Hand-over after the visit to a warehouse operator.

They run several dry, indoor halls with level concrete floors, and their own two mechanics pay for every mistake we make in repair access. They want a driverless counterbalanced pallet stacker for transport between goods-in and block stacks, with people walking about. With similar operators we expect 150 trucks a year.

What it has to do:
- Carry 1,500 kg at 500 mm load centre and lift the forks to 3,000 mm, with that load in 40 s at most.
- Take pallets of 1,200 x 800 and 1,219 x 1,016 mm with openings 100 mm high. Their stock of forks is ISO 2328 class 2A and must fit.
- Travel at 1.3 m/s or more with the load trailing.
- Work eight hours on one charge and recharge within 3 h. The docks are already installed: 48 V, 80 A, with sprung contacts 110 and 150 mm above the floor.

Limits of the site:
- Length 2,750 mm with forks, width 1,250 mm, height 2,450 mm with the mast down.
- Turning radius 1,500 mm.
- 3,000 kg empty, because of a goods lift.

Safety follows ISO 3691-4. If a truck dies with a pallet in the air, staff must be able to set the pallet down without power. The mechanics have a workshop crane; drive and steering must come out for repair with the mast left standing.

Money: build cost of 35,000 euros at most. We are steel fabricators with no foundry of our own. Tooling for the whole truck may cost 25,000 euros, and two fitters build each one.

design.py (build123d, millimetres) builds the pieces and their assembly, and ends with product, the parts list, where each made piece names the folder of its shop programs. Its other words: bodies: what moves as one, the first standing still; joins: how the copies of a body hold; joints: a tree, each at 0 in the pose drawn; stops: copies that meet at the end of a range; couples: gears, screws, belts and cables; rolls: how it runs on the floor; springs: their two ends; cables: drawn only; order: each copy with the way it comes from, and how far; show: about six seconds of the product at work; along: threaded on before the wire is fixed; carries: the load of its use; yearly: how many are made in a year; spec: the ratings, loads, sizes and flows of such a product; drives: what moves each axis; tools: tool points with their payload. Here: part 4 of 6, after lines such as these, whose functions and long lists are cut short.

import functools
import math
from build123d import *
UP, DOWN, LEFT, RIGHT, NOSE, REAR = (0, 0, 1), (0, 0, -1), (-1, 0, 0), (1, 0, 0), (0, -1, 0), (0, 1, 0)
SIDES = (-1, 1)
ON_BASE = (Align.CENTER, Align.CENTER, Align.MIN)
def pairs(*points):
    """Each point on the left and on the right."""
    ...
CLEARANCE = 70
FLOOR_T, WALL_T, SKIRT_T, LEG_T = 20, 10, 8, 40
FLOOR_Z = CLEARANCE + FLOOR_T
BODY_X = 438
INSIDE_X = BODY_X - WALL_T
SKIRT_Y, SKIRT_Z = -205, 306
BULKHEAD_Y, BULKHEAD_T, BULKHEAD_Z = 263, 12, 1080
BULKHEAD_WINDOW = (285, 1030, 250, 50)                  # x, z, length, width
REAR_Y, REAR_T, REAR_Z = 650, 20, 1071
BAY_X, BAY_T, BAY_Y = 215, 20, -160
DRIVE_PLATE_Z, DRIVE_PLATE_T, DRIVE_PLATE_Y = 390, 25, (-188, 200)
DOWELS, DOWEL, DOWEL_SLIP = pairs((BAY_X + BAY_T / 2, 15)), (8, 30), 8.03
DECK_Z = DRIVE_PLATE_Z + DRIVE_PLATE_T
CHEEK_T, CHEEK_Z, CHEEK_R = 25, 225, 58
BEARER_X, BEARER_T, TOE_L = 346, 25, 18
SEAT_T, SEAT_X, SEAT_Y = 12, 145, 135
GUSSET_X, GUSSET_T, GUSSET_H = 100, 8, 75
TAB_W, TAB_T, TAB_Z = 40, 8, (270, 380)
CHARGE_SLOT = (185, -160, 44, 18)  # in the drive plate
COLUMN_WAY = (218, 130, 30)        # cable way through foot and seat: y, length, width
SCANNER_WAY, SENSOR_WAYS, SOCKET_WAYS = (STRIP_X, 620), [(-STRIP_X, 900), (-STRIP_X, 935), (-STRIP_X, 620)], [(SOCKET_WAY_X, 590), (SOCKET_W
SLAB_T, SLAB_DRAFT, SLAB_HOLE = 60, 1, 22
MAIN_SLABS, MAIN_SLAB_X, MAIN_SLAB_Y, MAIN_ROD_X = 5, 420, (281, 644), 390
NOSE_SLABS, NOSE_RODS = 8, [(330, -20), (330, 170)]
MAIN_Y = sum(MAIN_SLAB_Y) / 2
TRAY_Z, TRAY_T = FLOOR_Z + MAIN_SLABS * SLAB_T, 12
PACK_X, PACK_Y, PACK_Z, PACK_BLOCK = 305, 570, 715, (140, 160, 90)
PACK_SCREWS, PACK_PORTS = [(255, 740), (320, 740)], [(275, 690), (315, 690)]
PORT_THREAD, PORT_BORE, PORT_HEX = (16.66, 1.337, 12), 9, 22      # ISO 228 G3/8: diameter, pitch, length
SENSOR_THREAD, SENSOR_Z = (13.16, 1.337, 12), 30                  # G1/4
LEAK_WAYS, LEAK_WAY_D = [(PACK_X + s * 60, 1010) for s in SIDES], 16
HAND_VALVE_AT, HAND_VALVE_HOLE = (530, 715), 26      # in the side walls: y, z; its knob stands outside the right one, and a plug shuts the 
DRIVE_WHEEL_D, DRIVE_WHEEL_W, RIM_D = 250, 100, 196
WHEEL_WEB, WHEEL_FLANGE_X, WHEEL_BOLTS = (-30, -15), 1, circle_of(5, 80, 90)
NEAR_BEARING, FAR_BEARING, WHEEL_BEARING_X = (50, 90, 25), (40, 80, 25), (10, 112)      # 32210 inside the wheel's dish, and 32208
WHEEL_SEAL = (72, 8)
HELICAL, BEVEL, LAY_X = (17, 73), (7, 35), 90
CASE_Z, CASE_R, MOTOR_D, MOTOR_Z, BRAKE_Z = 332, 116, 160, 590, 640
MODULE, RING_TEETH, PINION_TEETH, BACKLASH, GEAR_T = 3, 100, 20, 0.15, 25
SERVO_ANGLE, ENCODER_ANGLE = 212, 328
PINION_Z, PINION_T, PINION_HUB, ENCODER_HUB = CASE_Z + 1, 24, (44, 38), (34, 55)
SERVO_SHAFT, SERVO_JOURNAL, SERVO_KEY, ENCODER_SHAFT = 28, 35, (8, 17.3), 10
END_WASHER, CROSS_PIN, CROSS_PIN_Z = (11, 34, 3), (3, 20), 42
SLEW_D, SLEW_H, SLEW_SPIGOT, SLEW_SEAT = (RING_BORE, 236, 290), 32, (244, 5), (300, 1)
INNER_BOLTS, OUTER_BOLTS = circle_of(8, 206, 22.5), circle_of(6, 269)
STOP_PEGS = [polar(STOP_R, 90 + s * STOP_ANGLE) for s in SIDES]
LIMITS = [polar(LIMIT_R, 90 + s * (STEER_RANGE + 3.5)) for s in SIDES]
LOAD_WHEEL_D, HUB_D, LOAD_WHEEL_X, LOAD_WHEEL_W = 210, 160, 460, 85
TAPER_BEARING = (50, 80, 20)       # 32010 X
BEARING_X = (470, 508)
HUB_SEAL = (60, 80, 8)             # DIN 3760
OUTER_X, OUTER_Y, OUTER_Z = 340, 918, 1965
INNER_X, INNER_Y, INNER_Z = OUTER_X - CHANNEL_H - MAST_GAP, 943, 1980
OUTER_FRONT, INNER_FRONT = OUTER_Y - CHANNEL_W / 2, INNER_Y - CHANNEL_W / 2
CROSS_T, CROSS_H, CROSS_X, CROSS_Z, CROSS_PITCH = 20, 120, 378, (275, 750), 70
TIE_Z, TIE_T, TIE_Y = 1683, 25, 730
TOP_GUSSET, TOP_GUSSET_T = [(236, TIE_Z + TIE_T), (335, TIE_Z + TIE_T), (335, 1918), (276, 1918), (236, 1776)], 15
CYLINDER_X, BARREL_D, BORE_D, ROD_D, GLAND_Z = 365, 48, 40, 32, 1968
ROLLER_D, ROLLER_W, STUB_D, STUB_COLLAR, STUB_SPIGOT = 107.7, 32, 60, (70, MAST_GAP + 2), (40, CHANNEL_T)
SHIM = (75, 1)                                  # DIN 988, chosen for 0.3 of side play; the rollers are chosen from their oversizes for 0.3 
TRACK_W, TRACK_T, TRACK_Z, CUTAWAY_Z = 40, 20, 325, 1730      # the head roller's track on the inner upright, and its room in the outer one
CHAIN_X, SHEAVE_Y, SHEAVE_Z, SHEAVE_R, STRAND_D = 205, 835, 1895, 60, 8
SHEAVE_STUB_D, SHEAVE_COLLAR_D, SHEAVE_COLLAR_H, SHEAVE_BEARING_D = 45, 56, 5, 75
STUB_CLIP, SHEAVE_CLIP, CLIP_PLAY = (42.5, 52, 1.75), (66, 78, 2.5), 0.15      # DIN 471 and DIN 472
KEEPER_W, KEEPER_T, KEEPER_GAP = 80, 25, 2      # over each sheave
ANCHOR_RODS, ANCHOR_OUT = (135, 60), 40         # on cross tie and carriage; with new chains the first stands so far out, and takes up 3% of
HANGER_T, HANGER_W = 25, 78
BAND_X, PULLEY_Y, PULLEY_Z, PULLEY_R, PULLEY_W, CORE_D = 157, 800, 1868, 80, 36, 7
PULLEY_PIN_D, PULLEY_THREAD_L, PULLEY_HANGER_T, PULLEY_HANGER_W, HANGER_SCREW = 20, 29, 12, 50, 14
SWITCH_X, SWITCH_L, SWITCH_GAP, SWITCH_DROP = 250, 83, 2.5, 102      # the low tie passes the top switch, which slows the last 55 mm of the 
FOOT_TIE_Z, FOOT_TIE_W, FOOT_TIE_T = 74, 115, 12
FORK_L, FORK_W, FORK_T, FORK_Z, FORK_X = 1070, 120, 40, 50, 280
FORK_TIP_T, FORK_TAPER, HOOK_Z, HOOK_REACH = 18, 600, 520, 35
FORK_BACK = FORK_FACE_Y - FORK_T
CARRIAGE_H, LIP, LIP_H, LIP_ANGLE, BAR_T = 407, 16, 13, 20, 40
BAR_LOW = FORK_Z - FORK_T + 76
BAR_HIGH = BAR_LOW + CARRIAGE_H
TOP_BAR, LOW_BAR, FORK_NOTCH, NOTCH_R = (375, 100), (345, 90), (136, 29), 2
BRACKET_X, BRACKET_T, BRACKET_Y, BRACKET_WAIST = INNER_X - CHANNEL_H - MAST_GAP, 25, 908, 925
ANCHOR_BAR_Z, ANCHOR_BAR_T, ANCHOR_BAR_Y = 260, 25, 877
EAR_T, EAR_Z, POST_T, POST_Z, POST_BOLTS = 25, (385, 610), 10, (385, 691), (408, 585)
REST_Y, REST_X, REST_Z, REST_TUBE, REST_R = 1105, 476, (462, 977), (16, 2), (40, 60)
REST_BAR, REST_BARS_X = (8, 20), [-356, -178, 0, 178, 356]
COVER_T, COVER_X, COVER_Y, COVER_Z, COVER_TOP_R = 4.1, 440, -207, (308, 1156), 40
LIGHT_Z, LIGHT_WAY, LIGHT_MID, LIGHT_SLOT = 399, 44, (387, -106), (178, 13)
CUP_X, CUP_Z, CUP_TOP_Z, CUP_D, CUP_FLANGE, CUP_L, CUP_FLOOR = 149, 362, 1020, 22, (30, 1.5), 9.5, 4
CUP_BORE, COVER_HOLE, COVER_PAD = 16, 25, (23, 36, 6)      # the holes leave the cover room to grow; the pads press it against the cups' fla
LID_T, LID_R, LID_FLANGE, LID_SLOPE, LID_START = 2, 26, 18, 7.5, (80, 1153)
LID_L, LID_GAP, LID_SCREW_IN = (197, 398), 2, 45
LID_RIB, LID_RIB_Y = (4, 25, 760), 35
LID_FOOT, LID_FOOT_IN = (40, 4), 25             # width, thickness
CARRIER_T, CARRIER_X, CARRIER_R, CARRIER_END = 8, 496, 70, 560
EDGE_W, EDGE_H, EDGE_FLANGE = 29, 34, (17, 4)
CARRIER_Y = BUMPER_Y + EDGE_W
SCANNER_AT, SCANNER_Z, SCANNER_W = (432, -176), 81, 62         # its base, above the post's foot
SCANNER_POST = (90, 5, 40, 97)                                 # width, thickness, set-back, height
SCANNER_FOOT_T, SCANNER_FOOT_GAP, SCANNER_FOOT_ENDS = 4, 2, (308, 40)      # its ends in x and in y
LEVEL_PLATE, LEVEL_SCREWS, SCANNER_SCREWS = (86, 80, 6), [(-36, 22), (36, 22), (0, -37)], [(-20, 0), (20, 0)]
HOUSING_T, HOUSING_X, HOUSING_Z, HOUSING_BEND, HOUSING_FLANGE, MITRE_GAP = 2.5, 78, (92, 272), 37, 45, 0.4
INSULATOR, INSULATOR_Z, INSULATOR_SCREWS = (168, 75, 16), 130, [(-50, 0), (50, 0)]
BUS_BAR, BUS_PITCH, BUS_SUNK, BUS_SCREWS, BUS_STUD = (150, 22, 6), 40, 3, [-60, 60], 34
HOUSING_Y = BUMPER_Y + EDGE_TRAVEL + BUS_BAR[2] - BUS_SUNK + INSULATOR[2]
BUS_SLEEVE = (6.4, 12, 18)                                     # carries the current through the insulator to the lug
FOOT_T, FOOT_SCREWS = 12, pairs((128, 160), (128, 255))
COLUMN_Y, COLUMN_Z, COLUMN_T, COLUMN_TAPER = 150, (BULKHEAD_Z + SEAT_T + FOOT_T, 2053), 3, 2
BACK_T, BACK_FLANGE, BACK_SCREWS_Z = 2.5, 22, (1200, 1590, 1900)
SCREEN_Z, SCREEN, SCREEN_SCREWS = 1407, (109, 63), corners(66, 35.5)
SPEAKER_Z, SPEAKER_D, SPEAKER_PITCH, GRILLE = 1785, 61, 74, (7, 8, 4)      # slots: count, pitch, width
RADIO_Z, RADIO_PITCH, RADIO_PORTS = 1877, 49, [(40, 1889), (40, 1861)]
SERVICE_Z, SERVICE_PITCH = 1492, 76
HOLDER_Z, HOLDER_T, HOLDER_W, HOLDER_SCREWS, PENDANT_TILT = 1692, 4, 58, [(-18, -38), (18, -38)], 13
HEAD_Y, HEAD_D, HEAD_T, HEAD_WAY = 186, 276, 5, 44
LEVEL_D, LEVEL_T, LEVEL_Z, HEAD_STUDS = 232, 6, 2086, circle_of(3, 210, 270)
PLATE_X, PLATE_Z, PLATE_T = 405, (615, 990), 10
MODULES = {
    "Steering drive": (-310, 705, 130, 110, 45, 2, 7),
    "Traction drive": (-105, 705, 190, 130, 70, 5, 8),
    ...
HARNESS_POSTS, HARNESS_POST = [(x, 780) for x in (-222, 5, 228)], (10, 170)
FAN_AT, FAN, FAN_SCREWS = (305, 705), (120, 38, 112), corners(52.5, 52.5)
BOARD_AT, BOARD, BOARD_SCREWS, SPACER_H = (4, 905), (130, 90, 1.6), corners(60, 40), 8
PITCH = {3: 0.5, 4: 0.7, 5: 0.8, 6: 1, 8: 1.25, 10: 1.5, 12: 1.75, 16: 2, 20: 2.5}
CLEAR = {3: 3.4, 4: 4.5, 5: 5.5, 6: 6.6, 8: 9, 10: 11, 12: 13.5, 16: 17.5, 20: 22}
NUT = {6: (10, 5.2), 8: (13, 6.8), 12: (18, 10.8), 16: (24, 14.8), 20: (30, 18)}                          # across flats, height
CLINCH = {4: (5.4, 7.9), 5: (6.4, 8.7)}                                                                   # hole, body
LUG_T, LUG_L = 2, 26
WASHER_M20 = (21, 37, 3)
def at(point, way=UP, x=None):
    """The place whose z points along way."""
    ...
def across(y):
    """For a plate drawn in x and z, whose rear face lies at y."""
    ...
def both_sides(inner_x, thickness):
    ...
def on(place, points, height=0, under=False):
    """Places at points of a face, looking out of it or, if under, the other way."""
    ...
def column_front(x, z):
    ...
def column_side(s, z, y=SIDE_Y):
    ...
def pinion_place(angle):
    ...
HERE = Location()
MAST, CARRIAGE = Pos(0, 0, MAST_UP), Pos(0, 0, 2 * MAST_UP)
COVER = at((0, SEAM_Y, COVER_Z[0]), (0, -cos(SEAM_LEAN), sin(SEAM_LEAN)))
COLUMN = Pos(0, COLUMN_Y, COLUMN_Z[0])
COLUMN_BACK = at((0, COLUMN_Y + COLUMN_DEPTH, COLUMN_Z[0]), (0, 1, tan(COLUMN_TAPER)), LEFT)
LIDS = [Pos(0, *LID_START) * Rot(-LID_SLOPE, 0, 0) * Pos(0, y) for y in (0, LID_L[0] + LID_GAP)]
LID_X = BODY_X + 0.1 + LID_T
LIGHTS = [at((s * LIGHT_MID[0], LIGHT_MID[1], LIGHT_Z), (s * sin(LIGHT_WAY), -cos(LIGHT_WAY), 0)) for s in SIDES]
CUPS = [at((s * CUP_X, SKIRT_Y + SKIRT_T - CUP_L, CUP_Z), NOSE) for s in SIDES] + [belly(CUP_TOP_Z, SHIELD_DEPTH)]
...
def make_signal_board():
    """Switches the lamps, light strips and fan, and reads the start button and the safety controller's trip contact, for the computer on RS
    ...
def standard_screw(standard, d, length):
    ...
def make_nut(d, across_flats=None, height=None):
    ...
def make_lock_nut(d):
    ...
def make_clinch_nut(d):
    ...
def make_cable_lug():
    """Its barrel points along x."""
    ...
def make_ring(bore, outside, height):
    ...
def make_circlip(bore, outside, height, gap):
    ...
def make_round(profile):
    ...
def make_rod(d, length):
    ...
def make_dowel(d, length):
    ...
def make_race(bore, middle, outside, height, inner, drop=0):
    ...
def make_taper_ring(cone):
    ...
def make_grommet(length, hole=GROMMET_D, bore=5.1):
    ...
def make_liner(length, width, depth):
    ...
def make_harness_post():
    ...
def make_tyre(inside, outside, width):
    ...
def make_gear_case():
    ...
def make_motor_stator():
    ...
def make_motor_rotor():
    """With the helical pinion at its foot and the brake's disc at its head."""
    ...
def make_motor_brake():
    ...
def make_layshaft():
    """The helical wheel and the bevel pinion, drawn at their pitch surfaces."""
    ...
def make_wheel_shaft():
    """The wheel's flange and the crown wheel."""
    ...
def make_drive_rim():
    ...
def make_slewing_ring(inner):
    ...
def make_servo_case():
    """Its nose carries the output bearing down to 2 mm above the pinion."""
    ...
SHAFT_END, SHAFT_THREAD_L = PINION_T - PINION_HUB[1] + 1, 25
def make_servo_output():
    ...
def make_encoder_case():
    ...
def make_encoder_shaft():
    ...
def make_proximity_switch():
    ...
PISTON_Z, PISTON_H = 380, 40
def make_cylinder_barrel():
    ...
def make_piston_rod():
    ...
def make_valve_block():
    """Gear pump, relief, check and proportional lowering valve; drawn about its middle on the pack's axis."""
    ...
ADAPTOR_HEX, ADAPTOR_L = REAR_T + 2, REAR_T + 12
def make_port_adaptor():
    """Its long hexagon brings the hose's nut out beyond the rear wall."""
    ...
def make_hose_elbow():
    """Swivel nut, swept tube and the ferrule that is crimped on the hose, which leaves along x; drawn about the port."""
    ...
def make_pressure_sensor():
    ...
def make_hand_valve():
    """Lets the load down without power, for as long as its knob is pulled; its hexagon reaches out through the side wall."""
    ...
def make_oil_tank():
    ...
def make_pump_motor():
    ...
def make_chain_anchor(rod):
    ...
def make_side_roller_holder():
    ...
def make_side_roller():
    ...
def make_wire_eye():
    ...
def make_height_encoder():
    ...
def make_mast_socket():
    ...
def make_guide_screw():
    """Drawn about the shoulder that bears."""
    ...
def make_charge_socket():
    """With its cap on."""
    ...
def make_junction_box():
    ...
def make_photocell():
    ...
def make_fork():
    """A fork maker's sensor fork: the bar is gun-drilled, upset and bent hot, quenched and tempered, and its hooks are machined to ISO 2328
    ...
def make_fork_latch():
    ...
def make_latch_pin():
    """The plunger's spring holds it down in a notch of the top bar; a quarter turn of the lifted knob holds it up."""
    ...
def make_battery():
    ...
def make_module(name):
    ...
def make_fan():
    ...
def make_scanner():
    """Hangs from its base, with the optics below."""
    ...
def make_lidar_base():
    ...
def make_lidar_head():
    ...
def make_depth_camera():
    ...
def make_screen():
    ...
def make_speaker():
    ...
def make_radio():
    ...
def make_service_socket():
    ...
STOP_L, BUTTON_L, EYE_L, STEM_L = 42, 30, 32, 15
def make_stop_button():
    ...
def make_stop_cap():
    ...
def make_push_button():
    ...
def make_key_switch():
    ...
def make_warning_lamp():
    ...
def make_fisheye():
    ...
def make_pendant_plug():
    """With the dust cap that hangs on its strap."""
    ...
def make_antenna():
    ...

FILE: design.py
PENDANT_HEAD, PENDANT_GRIP = (84, 66, 86), 122


def pendant_foot():
    """The grip hangs plumb: this is its lower end, in the pendant's own coordinates."""
    return Pos(14, 0) * Rot(0, -PENDANT_TILT, 0) * Pos(0, 0, -PENDANT_GRIP)


def make_pendant():
    width, depth, height = PENDANT_HEAD
    with BuildPart() as pendant:
        Box(width, depth, height, align=ON_BASE)
        fillet(pendant.edges(), 5)
        with BuildSketch(Plane(pendant_foot() * at((0, 0, 0), NOSE))):
            outline([(-15, 14), (15, 14), (15, PENDANT_GRIP + 10), (-15, PENDANT_GRIP + 10)])
        extrude(amount=15, both=True)
        with BuildSketch(Plane(pendant_foot() * at((0, 0, 0), NOSE))):
            outline([(-10, 14), (-18, 14), (-48, 52), (-48, PENDANT_GRIP + 16), (-42, PENDANT_GRIP + 16), (-42, 54), (-10, 16)])
        extrude(amount=10, both=True)
        disc(18, 0, 14, pendant_foot())
        block((-36, -16), (depth / 2 - 2, depth / 2), (34, 70), mode=Mode.SUBTRACT)      # display
        disc(12, 0, 12, at((22, depth / 2, 26), REAR))                                  # mode switch
    return pendant.part


def make_pendant_stop():
    return make_round([(0, 0), (20, 0), (20, 7), (34, 9), (34, 16), (26, 19), (0, 19)])


def make_light_strip():
    """A diffuser that fills the slot, on a flange that is glued behind the cover."""
    own, (length, width) = LIGHTS[1].inverse(), LIGHT_SLOT
    with BuildPart() as strip:
        for size, outer, inner in (((length - 0.6, width - 0.6), 0, COVER_T + 1), ((length + 6, width + 14), COVER_T + 0.1, COVER_T + 5)):
            with BuildPart():
                with BuildSketch():
                    SlotOverall(*size)
                extrude(amount=80, both=True)
                add(own * nose_body(outer, False), mode=Mode.INTERSECT)
                add(own * nose_body(inner, False), mode=Mode.SUBTRACT)
    return strip.part


def make_light_strip_left():
    with BuildPart() as strip:
        mirror(make_light_strip(), Plane.YZ)
    return strip.part


def make_contact_edge():
    """A rubber profile on an aluminium rail, which the supplier bends to the carrier's outline."""
    low, (reach, thick) = CLEARANCE + 10 - EDGE_H, EDGE_FLANGE
    with BuildPart() as edge:
        with BuildLine() as path:
            FilletPolyline(*[(x, y, 0) for x, y in symmetric([(CARRIER_X, CARRIER_END), (CARRIER_X, CARRIER_Y)])], radius=CARRIER_R)
        with BuildSketch(Plane(at((CARRIER_X, CARRIER_END, 0), NOSE))):
            outline([(0, low), (EDGE_W, low, 16), (EDGE_W, low + EDGE_H, 16), (0, low + EDGE_H), (0, CLEARANCE + thick), (-reach, CLEARANCE + thick), (-reach, CLEARANCE), (0, CLEARANCE)])
        sweep(path=path.line)
        drilled(heads("Edge screw"), CLEAR[6], thick)
    return edge.part


# ================================================================ what stands where
def shifted(places, height):
    return sunk(places, -height)


INSIDE_COLUMN = BUTTONS + LAMPS
PLACES = {
    "Floor": [Pos(0, 0, CLEARANCE)],
    "Side wall": both_sides(INSIDE_X, WALL_T),
    "Leg": both_sides(BODY_X, LEG_T),
    "Apron": APRONS,
    "Skirt": [HERE],
    "Bulkhead": [across(BULKHEAD_Y + BULKHEAD_T)],
    "Rear wall": [across(REAR_Y + REAR_T)],
    "Bay wall": both_sides(BAY_X, BAY_T),
    "Drive plate": [Pos(0, 0, DRIVE_PLATE_Z)],
    "Dowel": on(HERE, DOWELS, DRIVE_PLATE_Z - DOWEL[1] / 2),
    "Axle cheek": both_sides(INSIDE_X - CHEEK_T, CHEEK_T),
    "Mast bearer": both_sides(BEARER_X, BEARER_T),
    "Column seat": [Pos(0, 0, BULKHEAD_Z)],
    "Seat gusset": both_sides(GUSSET_X, GUSSET_T),
    "Cover tab": [Pos(s * CUP_X, 0) * across(SKIRT_Y + SKIRT_T + TAB_T) for s in SIDES],
    "Cover stay": [HERE],
    "Guard left": GUARDS[:1],
    "Guard right": GUARDS[1:],
    "Fender left": FENDERS[:1],
    "Fender right": FENDERS[1:],
    "Main weight": [Pos(0, MAIN_Y, FLOOR_Z + (k + 0.5) * SLAB_T) for k in range(MAIN_SLABS)],
    "Nose weight": [Pos(0, 0, FLOOR_Z + (k + 0.5) * SLAB_T) * Rot(0, 90 - 90 * s, 0) for s in SIDES for k in range(NOSE_SLABS)],
    "Battery tray": [Pos(0, MAIN_Y, TRAY_Z)],
    "Main tie rod": shifted(ROD_TOPS[:2], 28),
    "Nose tie rod": shifted(ROD_TOPS[2:], 28),
    "Rod washer": ROD_TOPS,
    "Rod nut": shifted(ROD_TOPS, WASHER_M20[2]),
    "Battery": [BATTERY],
    **{name: [PACK] for name in ("Valve block", "Oil tank", "Pump motor")},
    "Pressure sensor": [PRESSURE_SENSOR],
    "Hand valve": [HAND_VALVE],
    "Wall plug": [at((-BODY_X, *HAND_VALVE_AT), LEFT)],
    "Charge socket": [CHARGE_SOCKET],
    **{name: PORTS for name in ("Port adaptor", "Hose elbow")},

    **{name: [HERE] for name in ("Gear case", "Motor stator", "Motor rotor", "Motor brake")},
    "Motor encoder": [Pos(0, 0, BRAKE_Z)],
    "Motor bearing": [Pos(0, 0, z) for z in (342, 567)],
    "Layshaft": [Pos(LAY_X, 0)],
    "Layshaft bearing": [Pos(LAY_X, 0, z) for z in (200, 254)],
    "Wheel shaft": [WHEEL],
    "Wheel shaft bearing": shifted([WHEEL], WHEEL_BEARING_X[0]),
    "Wheel shaft tail bearing": shifted([WHEEL], WHEEL_BEARING_X[1]),
    "Wheel shaft seal": shifted([WHEEL], WHEEL_BEARING_X[0] - WHEEL_SEAL[1]),
    "Drive rim": [WHEEL],
    "Drive tyre": [WHEEL * Pos(0, 0, -DRIVE_WHEEL_W / 2)],
    "Ring gear": [Pos(0, 0, CASE_Z)],
    **{name: [Pos(0, 0, CASE_Z + GEAR_T)] for name in ("Slewing inner ring", "Slewing outer ring")},
    "Servo case": [SERVO],
    "Servo output": [pinion_place(SERVO_ANGLE)],
    "Steering pinion": [STEERING_PINION],
    "End washer": shifted([STEERING_PINION], PINION_HUB[1]),
    "Encoder case": [ENCODER],
    **{name: [pinion_place(ENCODER_ANGLE)] for name in ("Encoder shaft", "Encoder pinion")},
    "Cross pin": [pinion_place(ENCODER_ANGLE) * at((ENCODER_SHAFT / 2, 0, CROSS_PIN_Z), LEFT)],
    "Stop peg": on(HERE, STOP_PEGS, DRIVE_PLATE_Z),
    "Proximity switch": on(HERE, LIMITS, DECK_Z) + [TOP_SWITCH],

    "Stub axle": AXLES,
    **{name: shifted(AXLES, LOAD_WHEEL_X - INSIDE_X) for name in ("Wheel hub", "Load tyre")},
    **{name: [p for a in AXLES for p in (a * Pos(0, 0, BEARING_X[0] - INSIDE_X), *sunk([a], INSIDE_X - BEARING_X[1] - TAPER_BEARING[2], True))] for name in ("Bearing cone", "Bearing cup")},
    "Hub seal": shifted(AXLES, LOAD_WHEEL_X + 1 - INSIDE_X),
    "Axle nut": shifted(AXLES, BEARING_X[1] + TAPER_BEARING[2] - INSIDE_X),
    "Hub cap": shifted(AXLES, LOAD_WHEEL_X + LOAD_WHEEL_W - INSIDE_X),

    "Outer upright left": OUTER_UPRIGHTS[:1],
    "Outer upright right": OUTER_UPRIGHTS[1:],
    "Foot tie": [Pos(0, 0, FOOT_TIE_Z)],
    "Mast foot": [Pos(0, 0, FLOOR_Z) * Rot(0, 180, 0), Pos(0, 0, CLEARANCE)],
    "Cross plate": [Pos(0, 0, z) * across(OUTER_FRONT) for z in CROSS_Z],
    "Cross tie": [Pos(0, 0, TIE_Z)],
    "Switch bracket": [SWITCH_FOOT],
    "Top gusset": [at((0, OUTER_FRONT - TOP_GUSSET_T, 0), REAR, LEFT), across(OUTER_FRONT)],
    "Cylinder saddle": SADDLES,
    "Cylinder barrel": on(HERE, pairs((CYLINDER_X, OUTER_Y))),
    "Rod wiper": on(HERE, pairs((CYLINDER_X, OUTER_Y)), GLAND_Z - 7),
    "Piston rod": on(MAST, pairs((CYLINDER_X, OUTER_Y))),
    "Piston seal": on(MAST, pairs((CYLINDER_X, OUTER_Y)), PISTON_Z + 11),
    "Inner upright left": [MAST * Pos(-INNER_X, INNER_Y, FLOOR_Z) * Rot(0, 0, 180)],
    "Inner upright right": [MAST * Pos(INNER_X, INNER_Y, FLOOR_Z)],
    "Roller track": [MAST * Pos(s * INNER_X, INNER_FRONT, (TRACK_Z + INNER_Z) / 2) * Rot(0, 90 - 90 * s, 0) for s in SIDES],
    "Top beam": [MAST * Pos(0, 0, INNER_Z)],
    "Beam band": [MAST],
    "Low tie": [MAST * across(INNER_FRONT)],
    "Sheave hanger": [MAST * Pos(0, SHEAVE_Y, SHEAVE_Z) * p for p in both_sides(HANGER_X, HANGER_T)],
    "Chain keeper": [MAST * Pos(0, SHEAVE_Y, SHEAVE_Z) * p for p in both_sides(CHAIN_X - KEEPER_T / 2, KEEPER_T)],
    "Band keeper": [OVER_PULLEY],
    "Pulley hanger": sunk([PULLEY_PIN], PULLEY_HANGER_T),
    "Pulley pin": [PULLEY_PIN],
    "Pulley washer": [PULLEY_PIN],
    "Pulley nut": sunk([PULLEY_PIN], PULLEY_HANGER_T, True),
    "Cable pulley": shifted([PULLEY_PIN], BAND_X - PULLEY_HANGER_X),
    "Roller stub": STUBS,
    "Roller shim": shifted(STUBS, STUB_COLLAR[1]),
    **{name: RACES for name in ("Roller inner ring", "Roller")},
    "Side roller holder": SIDE_HOLDERS,
    "Side roller": [p * SIDE_AXLE for p in SIDE_HOLDERS],
    "Thrust pad": PADS,
    "Sheave stub": SHEAVE_STUBS,

    **{name: SHEAVE_RACES for name in ("Sheave inner ring", "Sheave outer ring")},
    "Chain sheave": shifted(SHEAVE_RACES, ROLLER_W / 2),
    "Sheave circlip": shifted(SHEAVE_RACES, ROLLER_W - 0.5),
    "Stub circlip": shifted(SHEAVE_RACES, ROLLER_W),
    "Chain anchor": ANCHORS[:2],
    "Carriage anchor": ANCHORS[2:],
    "Anchor nut": ANCHOR_SEATS + sunk(ANCHOR_SEATS, TIE_T, True) + sunk(ANCHOR_SEATS, TIE_T + NUT[16][1], True),
    "Wire eye": [WIRE_EYE],
    "Height encoder": [HEIGHT_ENCODER],
    "Mast socket": [MAST_SOCKET],
    "Take-up bracket": [TAKE_UP],
    **{name: GUIDE_SEATS for name in ("Guide screw", "Take-up spring")},
    "Band slider": [BAND_SLIDER],
    "Band strap": [BAND_STRAP],

    "Top bar": [CARRIAGE * Pos(0, 0, BAR_HIGH) * across(FORK_BACK)],
    "Low bar": [CARRIAGE * Pos(0, 0, BAR_LOW) * across(FORK_BACK)],
    "Roller bracket": [CARRIAGE * p for p in both_sides(BRACKET_X - BRACKET_T, BRACKET_T)],
    "Anchor bar": [CARRIAGE * Pos(0, 0, ANCHOR_BAR_Z)],
    "Carriage ear": [CARRIAGE * p for p in both_sides(TOP_BAR[0], EAR_T)],
    "Fork": FORKS,
    **{name: on(CARRIAGE, pairs((FORK_X, FORK_BACK - LIP / 2)), HOOK_Z) for name in ("Fork latch", "Latch pin")},
    "Backrest post": [CARRIAGE * p for p in both_sides(TOP_BAR[0] + EAR_T, POST_T)],
    "Backrest hoop": [CARRIAGE * across(REST_Y)],
    "Backrest rail": [CARRIAGE * at((REST_TUBE[0] / 2 - REST_X, REST_Y, POST_Z[1] + REST_BAR[0] / 2), RIGHT, UP)],
    "Backrest bar": on(CARRIAGE, [(x, REST_Y) for x in REST_BARS_X], POST_Z[1] + REST_BAR[0]),
    "Heel bracket": [HEEL],
    "Photocell": CELLS,
    "Junction box": [JUNCTION],
    "Nose camera bracket": CAMERA_FEET[:1],
    "Fork camera bracket": CAMERA_FEET[1:],
    "Depth camera": CAMERAS,

    "Nose cover": [COVER],
    "Light strip left": LIGHTS[:1],
    "Light strip right": LIGHTS[1:],
    "Screw cup": CUPS,
    "Cover pad": sunk(CUPS, CUP_L),
    "Front lid": LIDS[:1],
    "Battery lid": LIDS[1:],
    "Lid rib": [lid * at((0, LID_RIB_Y, -LID_T - LID_RIB[1] / 2), RIGHT) for lid in LIDS],
    "Lid foot": [lid * at((s * (LID_X - LID_T - LID_R), y + s * LID_FOOT[1] / 2, -LID_T - LID_R), (0, -s, 0), (s, 0, 0))
                 for lid, length in zip(LIDS, LID_L) for s in SIDES for y in (LID_FOOT_IN, length - LID_FOOT_IN)],
    "Bumper carrier": [Pos(0, 0, CLEARANCE - CARRIER_T)],
    "Contact edge": [HERE],
    "Scanner foot": [Pos(0, 0, CLEARANCE + SCANNER_FOOT_T) * Rot(0, 180, 0), Pos(0, 0, CLEARANCE)],
    "Scanner post": POSTS,
    "Scanner hood left": FORK_POSTS[1:],
    "Scanner hood right": FORK_POSTS[:1],
    **{name: shifted(POSTS, SCANNER_Z) for name in ("Levelling plate", "Scanner")},
    "Levelling spring": [p for post in POSTS for p in on(post, LEVEL_SCREWS, SCANNER_Z + LEVEL_PLATE[2])],
    "Wall grommet": [p * Pos(0, 0, 30) for p in SCANNER_PLUGS[:2]] + on(across(REAR_Y + REAR_T), [SCANNER_WAY, *SENSOR_WAYS, *SOCKET_WAYS], 0, True),
    "Hose grommet": on(across(REAR_Y + REAR_T), LEAK_WAYS, 0, True),
    "Window liner": on(across(BULKHEAD_Y), pairs(BULKHEAD_WINDOW[:2])),
    "Column liner": on(HERE, [(0, COLUMN_WAY[0])], BULKHEAD_Z, True),
    "Deck liner": on(HERE, [CHARGE_SLOT[:2]], DECK_Z),
    "Post grommet": shifted(SCANNER_PLUGS[2:], SCANNER_POST[2] + SCANNER_POST[1] - SCANNER_W / 2),
    "Charging housing": [across(HOUSING_Y)],
    "Insulator": [PAD_FACE],
    "Charging bar": BUS_BARS,
    "Terminal sleeve": sunk(heads("Terminal screw"), BUS_BAR[2], True),
    "Cable lug": LUGS,
    "Lug nut": shifted(LUGS, LUG_T),
    "Clinch nut M4": sunk(heads("Back screw"), COLUMN_T + 0.1 + BACK_T, True) + sunk(heads("Service screw"), 4 + COLUMN_T, True),
    "Clinch nut M5": sunk(heads("Holder screw"), HOLDER_T + COLUMN_T, True) + sunk(heads("Insulator screw"), INSULATOR[2] + HOUSING_T, True),
    **{name: STOPS for name in ("Stop button", "Stop cap")},
    "Button nut": sunk(STOPS, WALL_T, True) + sunk(INSIDE_COLUMN, COLUMN_T, True),

    "Column": [COLUMN],
    "Column back": [COLUMN_BACK],
    "Column foot": [Pos(0, 0, COLUMN_Z[0] - FOOT_T)],
    "Head disc": [HEAD],
    "Lidar disc": [LEVELLER],
    "Stud nut": on(LEVELLER, HEAD_STUDS, 0, True) + on(HEAD, HEAD_STUDS, HEAD_T) + on(HEAD, HEAD_STUDS, 0, True),
    **{name: shifted([LEVELLER], LEVEL_T) for name in ("Lidar base", "Lidar head")},
    "Screen": [column_front(0, SCREEN_Z)],
    "Speaker": [column_front(0, SPEAKER_Z)],
    "Radio": [column_front(0, RADIO_Z)],
    "Service socket": [column_side(1, SERVICE_Z)],
    "Start button": BUTTONS[:1],
    "Key switch": BUTTONS[1:2],
    "Reset button": BUTTONS[2:],
    "Blue lamp": LAMPS[:1],
    "Amber lamp": LAMPS[1:],
    "Fisheye camera": EYES,
    "Antenna": ANTENNAS,
    "Pendant plug": [pendant_inlet()],
    "Fitting nut": sunk(EYES[:3] + ANTENNAS + [pendant_inlet()], COLUMN_T, True) + sunk(EYES[3:4], BACK_T, True) + sunk(EYES[4:], REAR_T, True),
    "Pendant holder": [HOLDER],
    "Pendant": [PENDANT],
    "Pendant stop": [PENDANT * at((PENDANT_HEAD[0] / 2, 10, 58), RIGHT)],

    "Electrical plate": [across(BULKHEAD_Y)],
    **{name: [PLATE * Pos(*size[:2])] for name, size in MODULES.items()},
    "Fan": [PLATE * Pos(FAN_AT)],
    "Harness post": on(PLATE, HARNESS_POSTS),
    "Board spacer": on(PLATE * Pos(BOARD_AT), BOARD_SCREWS),
    "Signal board": [PLATE * Pos(*BOARD_AT, SPACER_H)],
    **{name: heads(name) for name in SCREWS},
}
MAIN_ROD_L, NOSE_ROD_L = (round(top.position.Z + 28 - CLEARANCE) for top in ROD_TOPS[1:3])


def screws(name):
    return [place * standard_screw(*SCREWS[name][:3]) for place in PLACES[name]]


def placed(name, piece):
    return [place * piece for place in PLACES[name]]


if __name__ == "__main__":
    assembly = Compound(children=[
        *placed("Floor", make_floor()),  # Floor
        *placed("Side wall", make_side_wall()),  # Side wall
        *placed("Leg", make_leg()),  # Leg
        *placed("Apron", make_apron()),  # Apron
        *placed("Skirt", make_skirt()),  # Skirt
        *placed("Bulkhead", make_bulkhead()),  # Bulkhead
        *placed("Rear wall", make_rear_wall()),  # Rear wall
        *placed("Bay wall", make_bay_wall()),  # Bay wall
        *placed("Drive plate", make_drive_plate()),  # Drive plate
        *placed("Dowel", make_dowel(*DOWEL)),  # Dowel
        *placed("Axle cheek", make_axle_cheek()),  # Axle cheek
        *placed("Mast bearer", make_mast_bearer()),  # Mast bearer
        *placed("Column seat", make_column_seat()),  # Column seat
        *placed("Seat gusset", make_seat_gusset()),  # Seat gusset
        *placed("Cover tab", make_cover_tab()),  # Cover tab
        *placed("Cover stay", make_cover_stay()),  # Cover stay
        *placed("Guard left", make_guard_left()),  # Guard left
        *placed("Guard right", make_guard_right()),  # Guard right
        *placed("Fender left", make_fender_left()),  # Fender left
        *placed("Fender right", make_fender_right()),  # Fender right
        *placed("Main weight", make_main_weight()),  # Main weight
        *placed("Nose weight", make_nose_weight()),  # Nose weight
        *placed("Battery tray", make_battery_tray()),  # Battery tray
        *placed("Main tie rod", make_rod(20, MAIN_ROD_L)),  # Main tie rod
        *placed("Nose tie rod", make_rod(20, NOSE_ROD_L)),  # Nose tie rod
        *placed("Rod washer", make_ring(*WASHER_M20)),  # Rod washer
        *placed("Rod nut", make_nut(20)),  # Rod nut
        *placed("Battery", make_battery()),  # Battery
        *placed("Valve block", make_valve_block()),  # Valve block
        *placed("Oil tank", make_oil_tank()),  # Oil tank
        *placed("Pump motor", make_pump_motor()),  # Pump motor
        *placed("Pressure sensor", make_pressure_sensor()),  # Pressure sensor
        *placed("Hand valve", make_hand_valve()),  # Hand valve
        *placed("Wall plug", make_grommet(WALL_T + 1, HAND_VALVE_HOLE, 0)),  # Wall plug
        *placed("Charge socket", make_charge_socket()),  # Charge socket
        *placed("Port adaptor", make_port_adaptor()),  # Port adaptor
        *placed("Hose elbow", make_hose_elbow()),  # Hose elbow
        *placed("Gear case", make_gear_case()),  # Gear case
        *placed("Motor stator", make_motor_stator()),  # Motor stator
        *placed("Motor rotor", make_motor_rotor()),  # Motor rotor
        *placed("Motor brake", make_motor_brake()),  # Motor brake
        *placed("Motor encoder", make_ring(10.1, 58, 36)),  # Motor encoder
        *placed("Motor bearing", make_ring(25.04, 52, 15)),  # Motor bearing
        *placed("Layshaft", make_layshaft()),  # Layshaft
        *placed("Layshaft bearing", make_ring(25.04, 52, 16)),  # Layshaft bearing
        *placed("Wheel shaft", make_wheel_shaft()),  # Wheel shaft
        *placed("Wheel shaft bearing", make_ring(NEAR_BEARING[0] + 0.04, *NEAR_BEARING[1:])),  # Wheel shaft bearing
        *placed("Wheel shaft tail bearing", make_ring(FAR_BEARING[0] + 0.04, *FAR_BEARING[1:])),  # Wheel shaft tail bearing
        *placed("Wheel shaft seal", make_ring(NEAR_BEARING[0], *WHEEL_SEAL)),  # Wheel shaft seal
        *placed("Drive rim", make_drive_rim()),  # Drive rim
        *placed("Drive tyre", make_tyre(RIM_D, DRIVE_WHEEL_D, DRIVE_WHEEL_W)),  # Drive tyre
        *placed("Ring gear", make_ring_gear()),  # Ring gear
        *placed("Slewing inner ring", make_slewing_ring(True)),  # Slewing inner ring
        *placed("Slewing outer ring", make_slewing_ring(False)),  # Slewing outer ring
        *placed("Servo case", make_servo_case()),  # Servo case
        *placed("Servo output", make_servo_output()),  # Servo output
        *placed("Steering pinion", make_steering_pinion()),  # Steering pinion
        *placed("End washer", make_ring(*END_WASHER)),  # End washer
        *placed("Encoder case", make_encoder_case()),  # Encoder case
        *placed("Encoder shaft", make_encoder_shaft()),  # Encoder shaft
        *placed("Encoder pinion", make_encoder_pinion()),  # Encoder pinion
        *placed("Cross pin", make_dowel(*CROSS_PIN)),  # Cross pin
        *placed("Stop peg", make_stop_peg()),  # Stop peg
        *placed("Proximity switch", make_proximity_switch()),  # Proximity switch
        *placed("Stub axle", make_stub_axle()),  # Stub axle
        *placed("Wheel hub", make_wheel_hub()),  # Wheel hub
        *placed("Load tyre", make_tyre(HUB_D, LOAD_WHEEL_D, LOAD_WHEEL_W)),  # Load tyre
        *placed("Bearing cone", make_taper_ring(True)),  # Bearing cone
        *placed("Bearing cup", make_taper_ring(False)),  # Bearing cup
        *placed("Hub seal", make_ring(*HUB_SEAL)),  # Hub seal
        *placed("Axle nut", make_ring(45, 65, 10)),  # Axle nut
        *placed("Hub cap", make_hub_cap()),  # Hub cap
        *placed("Outer upright left", make_outer_upright_left()),  # Outer upright left
        *placed("Outer upright right", make_outer_upright_right()),  # Outer upright right
        *placed("Foot tie", make_foot_tie()),  # Foot tie
        *placed("Mast foot", make_mast_foot()),  # Mast foot
        *placed("Cross plate", make_cross_plate()),  # Cross plate
        *placed("Cross tie", make_cross_tie()),  # Cross tie
        *placed("Switch bracket", make_switch_bracket()),  # Switch bracket
        *placed("Top gusset", make_top_gusset()),  # Top gusset
        *placed("Cylinder saddle", make_cylinder_saddle()),  # Cylinder saddle
        *placed("Cylinder barrel", make_cylinder_barrel()),  # Cylinder barrel
        *placed("Rod wiper", make_ring(ROD_D - 1.2, ROD_D + 8, 7)),  # Rod wiper
        *placed("Piston rod", make_piston_rod()),  # Piston rod
        *placed("Piston seal", make_ring(BORE_D - 8, BORE_D + 1.4, 6)),  # Piston seal
        *placed("Inner upright left", make_inner_upright_left()),  # Inner upright left
        *placed("Inner upright right", make_inner_upright_right()),  # Inner upright right
        *placed("Roller track", make_roller_track()),  # Roller track
        *placed("Top beam", make_top_beam()),  # Top beam
        *placed("Beam band", make_beam_band()),  # Beam band
        *placed("Low tie", make_low_tie()),  # Low tie
        *placed("Sheave hanger", make_sheave_hanger()),  # Sheave hanger
        *placed("Chain keeper", make_chain_keeper()),  # Chain keeper
        *placed("Band keeper", make_band_keeper()),  # Band keeper
        *placed("Pulley hanger", make_pulley_hanger()),  # Pulley hanger
        *placed("Pulley pin", make_pulley_pin()),  # Pulley pin
        *placed("Pulley washer", make_ring(*WASHER_M20)),  # Pulley washer
        *placed("Pulley nut", make_lock_nut(12)),  # Pulley nut
        *placed("Cable pulley", make_cable_pulley()),  # Cable pulley
        *placed("Roller stub", make_roller_stub()),  # Roller stub
        *placed("Roller shim", make_ring(STUB_D + 0.1, *SHIM)),  # Roller shim
        *placed("Thrust pad", make_thrust_pad()),  # Thrust pad
        *placed("Roller inner ring", make_race(STUB_D, 78, ROLLER_D, ROLLER_W, True)),  # Roller inner ring
        *placed("Roller", make_race(STUB_D, 78, ROLLER_D, ROLLER_W, False)),  # Roller
        *placed("Side roller holder", make_side_roller_holder()),  # Side roller holder
        *placed("Side roller", make_side_roller()),  # Side roller
        *placed("Sheave stub", make_sheave_stub()),  # Sheave stub
        *placed("Sheave inner ring", make_race(SHEAVE_STUB_D, 57, SHEAVE_BEARING_D, ROLLER_W, True)),  # Sheave inner ring
        *placed("Sheave outer ring", make_race(SHEAVE_STUB_D, 57, SHEAVE_BEARING_D, ROLLER_W, False)),  # Sheave outer ring
        *placed("Chain sheave", make_chain_sheave()),  # Chain sheave
        *placed("Sheave circlip", make_circlip(*SHEAVE_CLIP, gap=16)),  # Sheave circlip
        *placed("Stub circlip", make_circlip(*STUB_CLIP, gap=3)),  # Stub circlip
        *placed("Chain anchor", make_chain_anchor(ANCHOR_RODS[0])),  # Chain anchor
        *placed("Carriage anchor", make_chain_anchor(ANCHOR_RODS[1])),  # Carriage anchor
        *placed("Anchor nut", make_nut(16)),  # Anchor nut
        *placed("Wire eye", make_wire_eye()),  # Wire eye
        *placed("Height encoder", make_height_encoder()),  # Height encoder
        *placed("Mast socket", make_mast_socket()),  # Mast socket
        *placed("Take-up bracket", make_take_up_bracket()),  # Take-up bracket
        *placed("Guide screw", make_guide_screw()),  # Guide screw
        *placed("Take-up spring", make_take_up_spring()),  # Take-up spring
        *placed("Band slider", make_band_slider()),  # Band slider
        *placed("Band strap", make_band_strap()),  # Band strap
        *placed("Top bar", make_top_bar()),  # Top bar
        *placed("Low bar", make_low_bar()),  # Low bar
        *placed("Roller bracket", make_roller_bracket()),  # Roller bracket
        *placed("Anchor bar", make_anchor_bar()),  # Anchor bar
        *placed("Carriage ear", make_carriage_ear()),  # Carriage ear
        *placed("Fork", make_fork()),  # Fork
        *placed("Fork latch", make_fork_latch()),  # Fork latch
        *placed("Latch pin", make_latch_pin()),  # Latch pin
        *placed("Backrest post", make_backrest_post()),  # Backrest post
        *placed("Backrest hoop", make_backrest_hoop()),  # Backrest hoop
        *placed("Backrest rail", make_backrest_rail()),  # Backrest rail
        *placed("Backrest bar", make_backrest_bar()),  # Backrest bar
        *placed("Heel bracket", make_heel_bracket()),  # Heel bracket
        *placed("Photocell", make_photocell()),  # Photocell
        *placed("Junction box", make_junction_box()),  # Junction box
        *placed("Nose camera bracket", make_nose_camera_bracket()),  # Nose camera bracket
        *placed("Fork camera bracket", make_fork_camera_bracket()),  # Fork camera bracket
        *placed("Depth camera", make_depth_camera()),  # Depth camera
        *placed("Nose cover", make_nose_cover()),  # Nose cover
        *placed("Light strip left", make_light_strip_left()),  # Light strip left
        *placed("Light strip right", make_light_strip()),  # Light strip right
        *placed("Screw cup", make_screw_cup()),  # Screw cup
        *placed("Cover pad", make_ring(*COVER_PAD)),  # Cover pad
        *placed("Front lid", make_front_lid()),  # Front lid
        *placed("Battery lid", make_battery_lid()),  # Battery lid
        *placed("Lid rib", make_lid_rib()),  # Lid rib
        *placed("Lid foot", make_lid_foot()),  # Lid foot
        *placed("Bumper carrier", make_bumper_carrier()),  # Bumper carrier
        *placed("Contact edge", make_contact_edge()),  # Contact edge
        *placed("Scanner foot", make_scanner_foot()),  # Scanner foot
        *placed("Scanner post", make_scanner_post()),  # Scanner post
        *placed("Scanner hood left", make_scanner_hood_left()),  # Scanner hood left
        *placed("Scanner hood right", make_scanner_hood_right()),  # Scanner hood right
        *placed("Levelling plate", make_levelling_plate()),  # Levelling plate
        *placed("Scanner", make_scanner()),  # Scanner
        *placed("Levelling spring", make_ring(5.5, 12, 10)),  # Levelling spring
        *placed("Wall grommet", make_grommet(REAR_T + 1)),  # Wall grommet
        *placed("Hose grommet", make_grommet(REAR_T + 1, LEAK_WAY_D, 8.1)),  # Hose grommet
        *placed("Window liner", make_liner(*BULKHEAD_WINDOW[2:], BULKHEAD_T)),  # Window liner
        *placed("Column liner", make_liner(*COLUMN_WAY[1:], SEAT_T + FOOT_T)),  # Column liner
        *placed("Deck liner", make_liner(*CHARGE_SLOT[2:], DRIVE_PLATE_T)),  # Deck liner
        *placed("Post grommet", make_grommet(SCANNER_POST[1] + 1)),  # Post grommet
        *placed("Charging housing", make_charging_housing()),  # Charging housing
        *placed("Insulator", make_insulator()),  # Insulator
        *placed("Charging bar", make_charging_bar()),  # Charging bar
        *placed("Terminal sleeve", make_ring(*BUS_SLEEVE)),  # Terminal sleeve
        *placed("Cable lug", make_cable_lug()),  # Cable lug
        *placed("Lug nut", make_lock_nut(6)),  # Lug nut
        *placed("Clinch nut M4", make_clinch_nut(4)),  # Clinch nut M4
        *placed("Clinch nut M5", make_clinch_nut(5)),  # Clinch nut M5
        *placed("Stop button", make_stop_button()),  # Stop button
        *placed("Stop cap", make_stop_cap()),  # Stop cap
        *placed("Button nut", make_nut(22, 27, 5)),  # Button nut
        *placed("Column", make_column()),  # Column
        *placed("Column back", make_column_back()),  # Column back
        *placed("Column foot", make_column_foot()),  # Column foot
        *placed("Head disc", make_head_disc()),  # Head disc
        *placed("Lidar disc", make_lidar_disc()),  # Lidar disc
        *placed("Stud nut", make_nut(8)),  # Stud nut
        *placed("Lidar base", make_lidar_base()),  # Lidar base
        *placed("Lidar head", make_lidar_head()),  # Lidar head
        *placed("Screen", make_screen()),  # Screen
        *placed("Speaker", make_speaker()),  # Speaker
        *placed("Radio", make_radio()),  # Radio
        *placed("Service socket", make_service_socket()),  # Service socket
        *placed("Start button", make_push_button()),  # Start button
        *placed("Key switch", make_key_switch()),  # Key switch
        *placed("Reset button", make_push_button()),  # Reset button
        *placed("Blue lamp", make_warning_lamp()),  # Blue lamp
        *placed("Amber lamp", make_warning_lamp()),  # Amber lamp
        *placed("Fisheye camera", make_fisheye()),  # Fisheye camera
        *placed("Antenna", make_antenna()),  # Antenna
        *placed("Pendant plug", make_pendant_plug()),  # Pendant plug
        *placed("Fitting nut", make_nut(12, 15, 4)),  # Fitting nut
        *placed("Pendant holder", make_pendant_holder()),  # Pendant holder
        *placed("Pendant", make_pendant()),  # Pendant
        *placed("Pendant stop", make_pendant_stop()),  # Pendant stop
        *placed("Electrical plate", make_electrical_plate()),  # Electrical plate
        *placed("Steering drive", make_module("Steering drive")),  # Steering drive

        *placed("Traction drive", make_module("Traction drive")),  # Traction drive
        *placed("Pump drive", make_module("Pump drive")),  # Pump drive
        *placed("Computer", make_module("Computer")),  # Computer
        *placed("Ethernet switch", make_module("Ethernet switch")),  # Ethernet switch
        *placed("Safety controller", make_module("Safety controller")),  # Safety controller
        *placed("Converter", make_module("Converter")),  # Converter
        *placed("Charge contactor", make_module("Charge contactor")),  # Charge contactor
        *placed("Line contactor", make_module("Line contactor")),  # Line contactor
        *placed("Main fuse", make_module("Main fuse")),  # Main fuse
        *placed("Control fuse", make_module("Control fuse")),  # Control fuse
        *placed("Charge fuse", make_module("Charge fuse")),  # Charge fuse
        *placed("Steering fuse", make_module("Steering fuse")),  # Steering fuse
        *placed("Fan", make_fan()),  # Fan
        *placed("Harness post", make_harness_post()),  # Harness post
        *placed("Board spacer", make_ring(3.2, 6, SPACER_H)),  # Board spacer
        *placed("Signal board", make_signal_board()),  # Signal board
        *screws("Axle screw"),  # Axle screw
        *screws("Fender screw"),  # Fender screw
        *screws("Apron screw"),  # Apron screw
        *screws("Wheel bolt"),  # Wheel bolt
        *screws("Ring screw"),  # Ring screw
        *screws("Slewing screw"),  # Slewing screw
        *screws("Drive plate screw"),  # Drive plate screw
        *screws("Pinion screw"),  # Pinion screw
        *screws("Servo screw"),  # Servo screw
        *screws("Encoder screw"),  # Encoder screw
        *screws("Battery screw"),  # Battery screw
        *screws("Pack screw"),  # Pack screw
        *screws("Plate screw"),  # Plate screw
        *screws("Module screw"),  # Module screw
        *screws("Fan screw"),  # Fan screw
        *screws("Board screw"),  # Board screw
        *screws("Mast screw"),  # Mast screw
        *screws("Cylinder screw"),  # Cylinder screw
        *screws("Saddle screw"),  # Saddle screw
        *screws("Switch screw"),  # Switch screw
        *screws("Rod screw"),  # Rod screw
        *screws("Hanger screw"),  # Hanger screw
        *screws("Keeper screw"),  # Keeper screw
        *screws("Pad screw"),  # Pad screw
        *screws("Roller screw"),  # Roller screw
        *screws("Drum screw"),  # Drum screw
        *screws("Heel screw"),  # Heel screw
        *screws("Backrest screw"),  # Backrest screw
        *screws("Fork stop screw"),  # Fork stop screw
        *screws("Photocell screw"),  # Photocell screw
        *screws("Camera screw"),  # Camera screw
        *screws("Bracket screw"),  # Bracket screw
        *screws("Junction screw"),  # Junction screw
        *screws("Wall screw"),  # Wall screw
        *screws("Take-up screw"),  # Take-up screw
        *screws("Strap screw"),  # Strap screw
        *screws("Carrier screw"),  # Carrier screw
        *screws("Edge screw"),  # Edge screw
        *screws("Post screw"),  # Post screw
        *screws("Scanner screw"),  # Scanner screw
        *screws("Levelling screw"),  # Levelling screw
        *screws("Housing screw"),  # Housing screw
        *screws("Insulator screw"),  # Insulator screw
        *screws("Bar screw"),  # Bar screw
        *screws("Terminal screw"),  # Terminal screw
        *screws("Foot screw"),  # Foot screw
        *screws("Back screw"),  # Back screw
        *screws("Screen screw"),  # Screen screw
        *screws("Speaker screw"),  # Speaker screw
        *screws("Radio screw"),  # Radio screw
        *screws("Service screw"),  # Service screw
        *screws("Holder screw"),  # Holder screw
        *screws("Head stud"),  # Head stud
        *screws("Lidar screw"),  # Lidar screw
        *screws("Lid screw"),  # Lid screw
        *screws("Cover screw"),  # Cover screw
    ])


# ================================================================ pieces
def female(d, a, b, pitch=None):
    return {"male": False, "d": d, "pitch": pitch or PITCH[d], "from": list(a), "to": list(b)}


def male(d, low, high, pitch=None):
    return {"male": True, "d": d, "pitch": pitch or PITCH[d], "from": [0, 0, high], "to": [0, 0, low]}


def tappings(d, points, start, end):
    return [female(d, (*p, start), (*p, end)) for p in points]


def port_thread(thread, place, own):
    d, pitch, length = thread
    return female(d, *[[round(v, 3) for v in (own.inverse() * place * Pos(0, 0, z)).position] for z in (0, -length - 2)], pitch)


def made(material, finish, *names):
    return {name: {"folder": name.lower().replace(" ", "_").replace("-", "_"), "material": material, "finish": finish} for name in names}


def bought(what, finish, grams, material=None, threads=None):
    return {"bought": what, "finish": finish, "grams": grams, **({"material": material} if material else {}), **({"threads": threads} if threads else {})}


S355, S235, C45, CRMO = "structural steel S355", "mild steel S235", "steel C45", "alloy steel 42CrMo4"
GREY, BLACK, PLASTIC, STEEL = "#34383b paint", "#26262a paint", "black plastic", "steel"
CHASSIS_PLATE = ("Floor", "Side wall", "Leg", "Apron", "Bulkhead", "Rear wall", "Bay wall", "Drive plate", "Axle cheek", "Mast bearer", "Column seat", "Seat gusset", "Cover tab")
CHASSIS_SHEET = ("Skirt", "Cover stay", "Guard left", "Guard right", "Fender left", "Fender right", "Scanner foot", "Scanner post", "Scanner hood left", "Scanner hood right", "Bumper carrier")
MAST_PLATE = ("Outer upright left", "Outer upright right", "Inner upright left", "Inner upright right", "Roller track", "Mast foot", "Foot tie", "Cross plate", "Cross tie", "Top gusset", "Top beam",
              "Low tie", "Sheave hanger", "Chain keeper", "Band keeper", "Pulley hanger", "Top bar", "Low bar", "Roller bracket", "Anchor bar", "Carriage ear")
BACKREST = ("Backrest post", "Backrest hoop", "Backrest rail", "Backrest bar")
COLUMN_SHEET = ("Column", "Column foot", "Head disc")
WHEEL_DRIVE = "wheel drive for 20 kN: helical-bevel gearbox 21.5:1 in oil, wheel shaft in tapered roller bearings 32210 and 32208, with 48 V 3.3 kW AC motor, 25 N m spring brake, two-channel safety encoder and stop arm"
SERVO_UNIT = "servo motor 48 V 750 W with encoder and 40:1 planetary gearbox, long bearing nose for 8 kN radial load"
ENCODER_UNIT = "two-channel absolute multi-turn safety encoder 24 V, 58 mm, PL d"
SLEWING = "sealed four-point slewing bearing 180 x 290 x 34, with centring bore and spigot"
CYLINDER = "single-acting hydraulic lift cylinder 40/32 x 1480, 21 MPa, with hose-burst valve"
POWER_PACK = "hydraulic power pack 48 V 3 kW, 12 L/min, 17.5 MPa: motor, gear pump, check, relief and proportional valve, port for a hand valve, 8 L tank"
MAST_ROLLER = "sealed mast roller bearing 60 x 107.7 x 32"
SIDE_BEARING = "side roller bearing 26 x 12 in its holder, of a combined mast roller"
SHEAVE_BEARING = "sealed double-row roller bearing 45 x 75 x 32"
TAPER = "tapered roller bearing 32010 X"
DRIVE_WHEEL = "polyurethane drive wheel 250 x 100 on an iron rim"
LIDAR = "360 degree navigation lidar, powered over Ethernet, 10 W"
LATCH = "spring index plunger M22x1.5 with rest position, 14 mm pin, 12 mm stroke"
STOP_UNIT = "emergency stop button 22 mm, two channels, with guard, for panels to 10 mm"
PENDANT_UNIT = "hand pendant 24 V with enabling grip and stop button"
MODULE_UNITS = {
    "Steering drive": ("servo drive 48 V 60 A with precharge from its key input and two-channel safe torque off, encoder output, CAN", 700),
    "Traction drive": ("AC motor controller 48 V 250 A with precharge from its key input, two-channel safe torque off, safe brake output and charger interlock, CAN", 2200),
    "Pump drive": ("AC pump controller 48 V 250 A with precharge from its key input, two-channel safe torque off and a separate safe valve output, CAN", 2200),
    "Computer": ("fanless vision and vehicle computer 24 V 60 W with inertial unit", 1400),
    "Ethernet switch": ("Ethernet switch 24 V 25 W with power over Ethernet", 400),
    "Safety controller": ("two-channel safety controller 24 V 8 W with speed monitor, for four scanners", 750),
    "Converter": ("isolated DC converter 48 V to 24 V 300 W with short-circuit proof outputs", 700),
    "Charge contactor": ("two-pole contactor 48 V 125 A, coil 24 V", 650),
    "Line contactor": ("contactor 48 V 250 A with mirror contact, coil 24 V", 650),
    "Main fuse": ("fuse 80 V 250 A in a covered holder", 150),
    "Control fuse": ("fuse 80 V 15 A in a covered holder", 70),
    "Charge fuse": ("fuse 80 V 100 A in a covered holder", 70),
    "Steering fuse": ("fuse 80 V 50 A in a covered holder", 70),
}
BRIGHT_SCREWS = ("Housing screw", "Apron screw", "Edge screw", "Post screw", "Backrest screw", "Head stud", "Levelling screw", "Screen screw", "Radio screw", "Bar screw", "Terminal screw", "Insulator screw", "Cover screw")
BUTTON_THREAD, SMALL_THREAD = [male(22, 6 - BUTTON_L, 0, 1)], [male(12, 6 - STEM_L, 0, 1)]

PIECES = {
    **made(S355, GREY, *CHASSIS_PLATE),
    **made(S235, GREY, *CHASSIS_SHEET, "Battery tray", "Front lid", "Battery lid", "Lid rib", "Lid foot", "Charging housing"),
    **made(S355, BLACK, *MAST_PLATE, *BACKREST, "Pendant holder"),
    **made(S235, BLACK, "Beam band", "Nose camera bracket", "Fork camera bracket", "Heel bracket", "Switch bracket", "Levelling plate", "Take-up bracket", "Band strap"),
    **made(S235, "#323238 paint", *COLUMN_SHEET, "Column back"),
    **made(S355, "zinc steel", "Cylinder saddle"),
    **made(S355, STEEL, "Roller stub", "Sheave stub"),
    **made(S355, "blackened steel", "Stop peg"),
    **made("cast iron", "#3c3f42 paint", "Main weight", "Nose weight"),
    **made(CRMO, "blackened steel", "Ring gear", "Steering pinion", "Stub axle"),
    **made(C45, "blackened steel", "Chain sheave", "Wheel hub"),
    **made(C45, "zinc steel", "Pulley pin"),
    **made("phosphor bronze", "bronze", "Thrust pad"),
    **made("spring steel", "zinc steel", "Take-up spring"),
    **made("acetal (POM)", PLASTIC, "Cable pulley", "Encoder pinion", "Band slider"),
    **made("aluminium 6061-T6", "aluminium", "Hub cap", "Electrical plate"),
    **made("aluminium 6061-T6", "#2c2c30 paint", "Lidar disc"),
    **made("aluminium 6061-T6", "#6c6e73 paint", "Screw cup"),
    **made("ABS", "#84868c paint", "Nose cover"),
    **made("phenolic laminate", "#27a04c plastic", "Insulator"),
    **made("copper", "copper", "Charging bar"),
    **made("FR4", "green", "Signal board"),

    **{name: {"bought": f"{standard} M{d}x{length}", "finish": "zinc steel" if name in BRIGHT_SCREWS else "blackened steel"} for name, (standard, d, length, _) in SCREWS.items()},
    "Main tie rod": {"bought": f"ROD M20x{MAIN_ROD_L}"},
    "Nose tie rod": {"bought": f"ROD M20x{NOSE_ROD_L}"},
    "Rod washer": {"bought": "ISO7089 M20"},
    "Pulley washer": {"bought": "ISO7089 M20"},
    "Rod nut": {"bought": "ISO4032 M20"},
    "Anchor nut": {"bought": "ISO4032 M16"},
    "Stud nut": {"bought": "ISO4032 M8"},
    "Terminal sleeve": bought("copper spacer 12 x 6.4 x 18", "copper", 13, "copper"),
    "Lug nut": {"bought": "ISO7040 M6"},
    "Pulley nut": {"bought": "ISO7040 M12"},
    **{f"Clinch nut M{d}": {"bought": f"CLINCH M{d}"} for d in CLINCH},
    "Dowel": {"bought": "ISO2338 %dx%d" % DOWEL},
    "Cross pin": {"bought": "ISO2338 %dx%d" % CROSS_PIN},
    "End washer": bought("washer DIN 440 11 x 34 x 3", "zinc steel", 19, STEEL),
    "Stub circlip": {**bought("circlip DIN 471 45 x 1.75", "blackened steel", 8, "spring steel"), "flexible": True},
    "Sheave circlip": {**bought("circlip DIN 472 75 x 2.5", "blackened steel", 19, "spring steel"), "flexible": True},
    "Hub seal": bought("shaft seal DIN 3760 60 x 80 x 8", "black rubber", 25, "rubber NBR"),
    "Roller shim": bought("shim ring DIN 988 60 x 75 x 1", STEEL, 12, STEEL),
    "Cable lug": bought("tinned cable lug 16 mm2, M6", "tin", 8, "copper"),
    "Cover pad": bought("self-adhesive rubber washer 23 x 36 x 6", "black rubber", 4, "rubber EPDM"),
    **{f"{where} liner": bought(f"rubber edge protector for {t} mm plate, cut to length", "black rubber", grams, "rubber EPDM")
       for where, t, grams in (("Window", BULKHEAD_T, 25), ("Column", SEAT_T + FOOT_T, 20), ("Deck", DRIVE_PLATE_T, 8))},
    "Harness post": bought("nylon harness stand-off 10 x 170, M6 stud", "white plastic", 17, "PA6", [male(6, -PLATE_T, 0)]),
    "Axle nut": bought("self-locking shaft nut M45x1.5", STEEL, 130, STEEL, [female(45, (0, 0, 0), (0, 0, 10), 1.5)]),
    "Button nut": bought("panel nut M22x1", "nickel", 8, "brass", [female(22, (0, 0, 0), (0, 0, 5), 1)]),
    "Fitting nut": bought("panel nut M12x1", "nickel", 3, "brass", [female(12, (0, 0, 0), (0, 0, 4), 1)]),
    "Wall grommet": bought("push-in rubber grommet 14 x 21 for 5 mm cable", "black rubber", 4, "rubber EPDM"),
    "Hose grommet": bought("push-in rubber grommet 16 x 21 for 8 mm hose", "black rubber", 4, "rubber EPDM"),
    "Post grommet": bought("push-in rubber grommet 14 x 6 for 5 mm cable", "black rubber", 2, "rubber EPDM"),
    "Wall plug": bought("push-in rubber plug 26 mm for 10 mm plate", "black rubber", 9, "rubber EPDM"),
    "Board spacer": bought("nylon spacer 6 x 3.2 x 8", "white plastic", 0.2, "PA6"),
    "Levelling spring": bought("polyurethane rubber spring 12 x 5.5 x 12", "black rubber", 1, "rubber"),

    "Gear case": bought(WHEEL_DRIVE, "#4a5560 paint", 29000, "cast iron", tappings(10, INNER_BOLTS, CASE_Z, CASE_Z - 22)),
    "Motor stator": bought(WHEEL_DRIVE, "aluminium", 19000),
    "Motor rotor": bought(WHEEL_DRIVE, STEEL, 8500, STEEL),
    "Motor brake": bought(WHEEL_DRIVE, "zinc steel", 2900),
    "Motor encoder": bought(WHEEL_DRIVE, PLASTIC, 250),
    "Motor bearing": bought(WHEEL_DRIVE, STEEL, 130, STEEL),
    "Layshaft": bought(WHEEL_DRIVE, STEEL, 3200, STEEL),
    "Layshaft bearing": bought(WHEEL_DRIVE, STEEL, 150, STEEL),
    "Wheel shaft": bought(WHEEL_DRIVE, STEEL, 4300, STEEL, tappings(12, WHEEL_BOLTS, WHEEL_WEB[1], WHEEL_FLANGE_X)),
    "Wheel shaft bearing": bought(WHEEL_DRIVE, STEEL, 620, STEEL),
    "Wheel shaft tail bearing": bought(WHEEL_DRIVE, STEEL, 530, STEEL),
    "Wheel shaft seal": bought(WHEEL_DRIVE, "black rubber", 15, "rubber NBR"),
    "Drive rim": bought(DRIVE_WHEEL, "#2b2f36 paint", 6800, "cast iron"),
    "Drive tyre": bought(DRIVE_WHEEL, "#6b4630 rubber", 2300, "polyurethane"),
    "Slewing inner ring": bought(SLEWING, STEEL, 4700, STEEL),
    "Slewing outer ring": bought(SLEWING, STEEL, 5100, STEEL, tappings(12, OUTER_BOLTS, SLEW_H + 2, 2)),
    "Servo case": bought(SERVO_UNIT, BLACK, 6700),
    "Servo output": bought(SERVO_UNIT, STEEL, 1500, STEEL, tappings(10, [(0, 0)], SHAFT_END, SHAFT_END + SHAFT_THREAD_L)),
    "Encoder case": bought(ENCODER_UNIT, "aluminium", 450),
    "Encoder shaft": bought(ENCODER_UNIT, STEEL, 90, STEEL),
    "Proximity switch": bought("inductive proximity switch M12x1 24 V, 4 mm range", "nickel", 50, "brass", [male(12, -SWITCH_L, 0, 1)]),
    "Load tyre": bought("polyurethane tread 210 x 85, 95 Shore A, cast on the hub by a wheel maker", "#3b302c rubber", 1500, "polyurethane"),
    "Bearing cone": bought(TAPER, STEEL, 220, STEEL),
    "Bearing cup": bought(TAPER, STEEL, 160, STEEL),

    "Valve block": bought(POWER_PACK, "aluminium", 6500, "aluminium", [female(10, (x - PACK_X, REAR_Y - PACK_Y, z - PACK_Z), (x - PACK_X, REAR_Y - PACK_Y - 24, z - PACK_Z)) for x, z in PACK_SCREWS]
                          + [port_thread(PORT_THREAD, p, PACK) for p in PORTS[:2]] + [port_thread(SENSOR_THREAD, p, PACK) for p in (PRESSURE_SENSOR, HAND_VALVE)]),
    "Pressure sensor": bought("two-channel pressure transmitter 25 MPa, G1/4, 24 V", "stainless steel", 90, None, [male(SENSOR_THREAD[0], -SENSOR_THREAD[2], 0, SENSOR_THREAD[1])]),
    "Hand valve": bought("hand lowering valve G1/4, 25 MPa, 8 L/min, with 75 mm neck, pull knob and spring return", "zinc steel", 230, STEEL, [male(SENSOR_THREAD[0], -SENSOR_THREAD[2], 0, SENSOR_THREAD[1])]),
    "Port adaptor": bought("long male adaptor G3/8 with bonded seal and 60 degree cone", "zinc steel", 75, STEEL,
                           [male(PORT_THREAD[0], *ends, PORT_THREAD[1]) for ends in ((-PORT_THREAD[2], 0), (ADAPTOR_HEX, ADAPTOR_L))]),
    "Hose elbow": bought("90 degree hose end with swivel nut G3/8, crimped on its hose", "zinc steel", 110, STEEL, [female(PORT_THREAD[0], (0, 0, ADAPTOR_HEX + 1), (0, 0, ADAPTOR_L), PORT_THREAD[1])]),
    "Oil tank": bought(POWER_PACK, "white plastic", 6500),      # with its oil
    "Pump motor": bought(POWER_PACK, BLACK, 14000),
    "Cylinder barrel": bought(CYLINDER, BLACK, 8900, STEEL, tappings(10, [(0, 0)], FLOOR_Z, FLOOR_Z + 19) + [port_thread(PORT_THREAD, PORTS[3], Pos(CYLINDER_X, OUTER_Y))]),
    "Piston rod": bought(CYLINDER, "chrome", 10200, STEEL, tappings(12, [(0, 0)], INNER_Z, INNER_Z - 26)),
    "Rod wiper": bought(CYLINDER, "black rubber", 4, "rubber NBR"),
    "Piston seal": bought(CYLINDER, "black rubber", 4, "rubber NBR"),
    "Roller inner ring": bought(MAST_ROLLER, STEEL, 590, STEEL),
    "Roller": bought(MAST_ROLLER, STEEL, 960, STEEL),
    "Side roller holder": bought(SIDE_BEARING, STEEL, 230, STEEL),
    "Side roller": bought(SIDE_BEARING, STEEL, 60, STEEL),
    "Sheave inner ring": bought(SHEAVE_BEARING, STEEL, 280, STEEL),
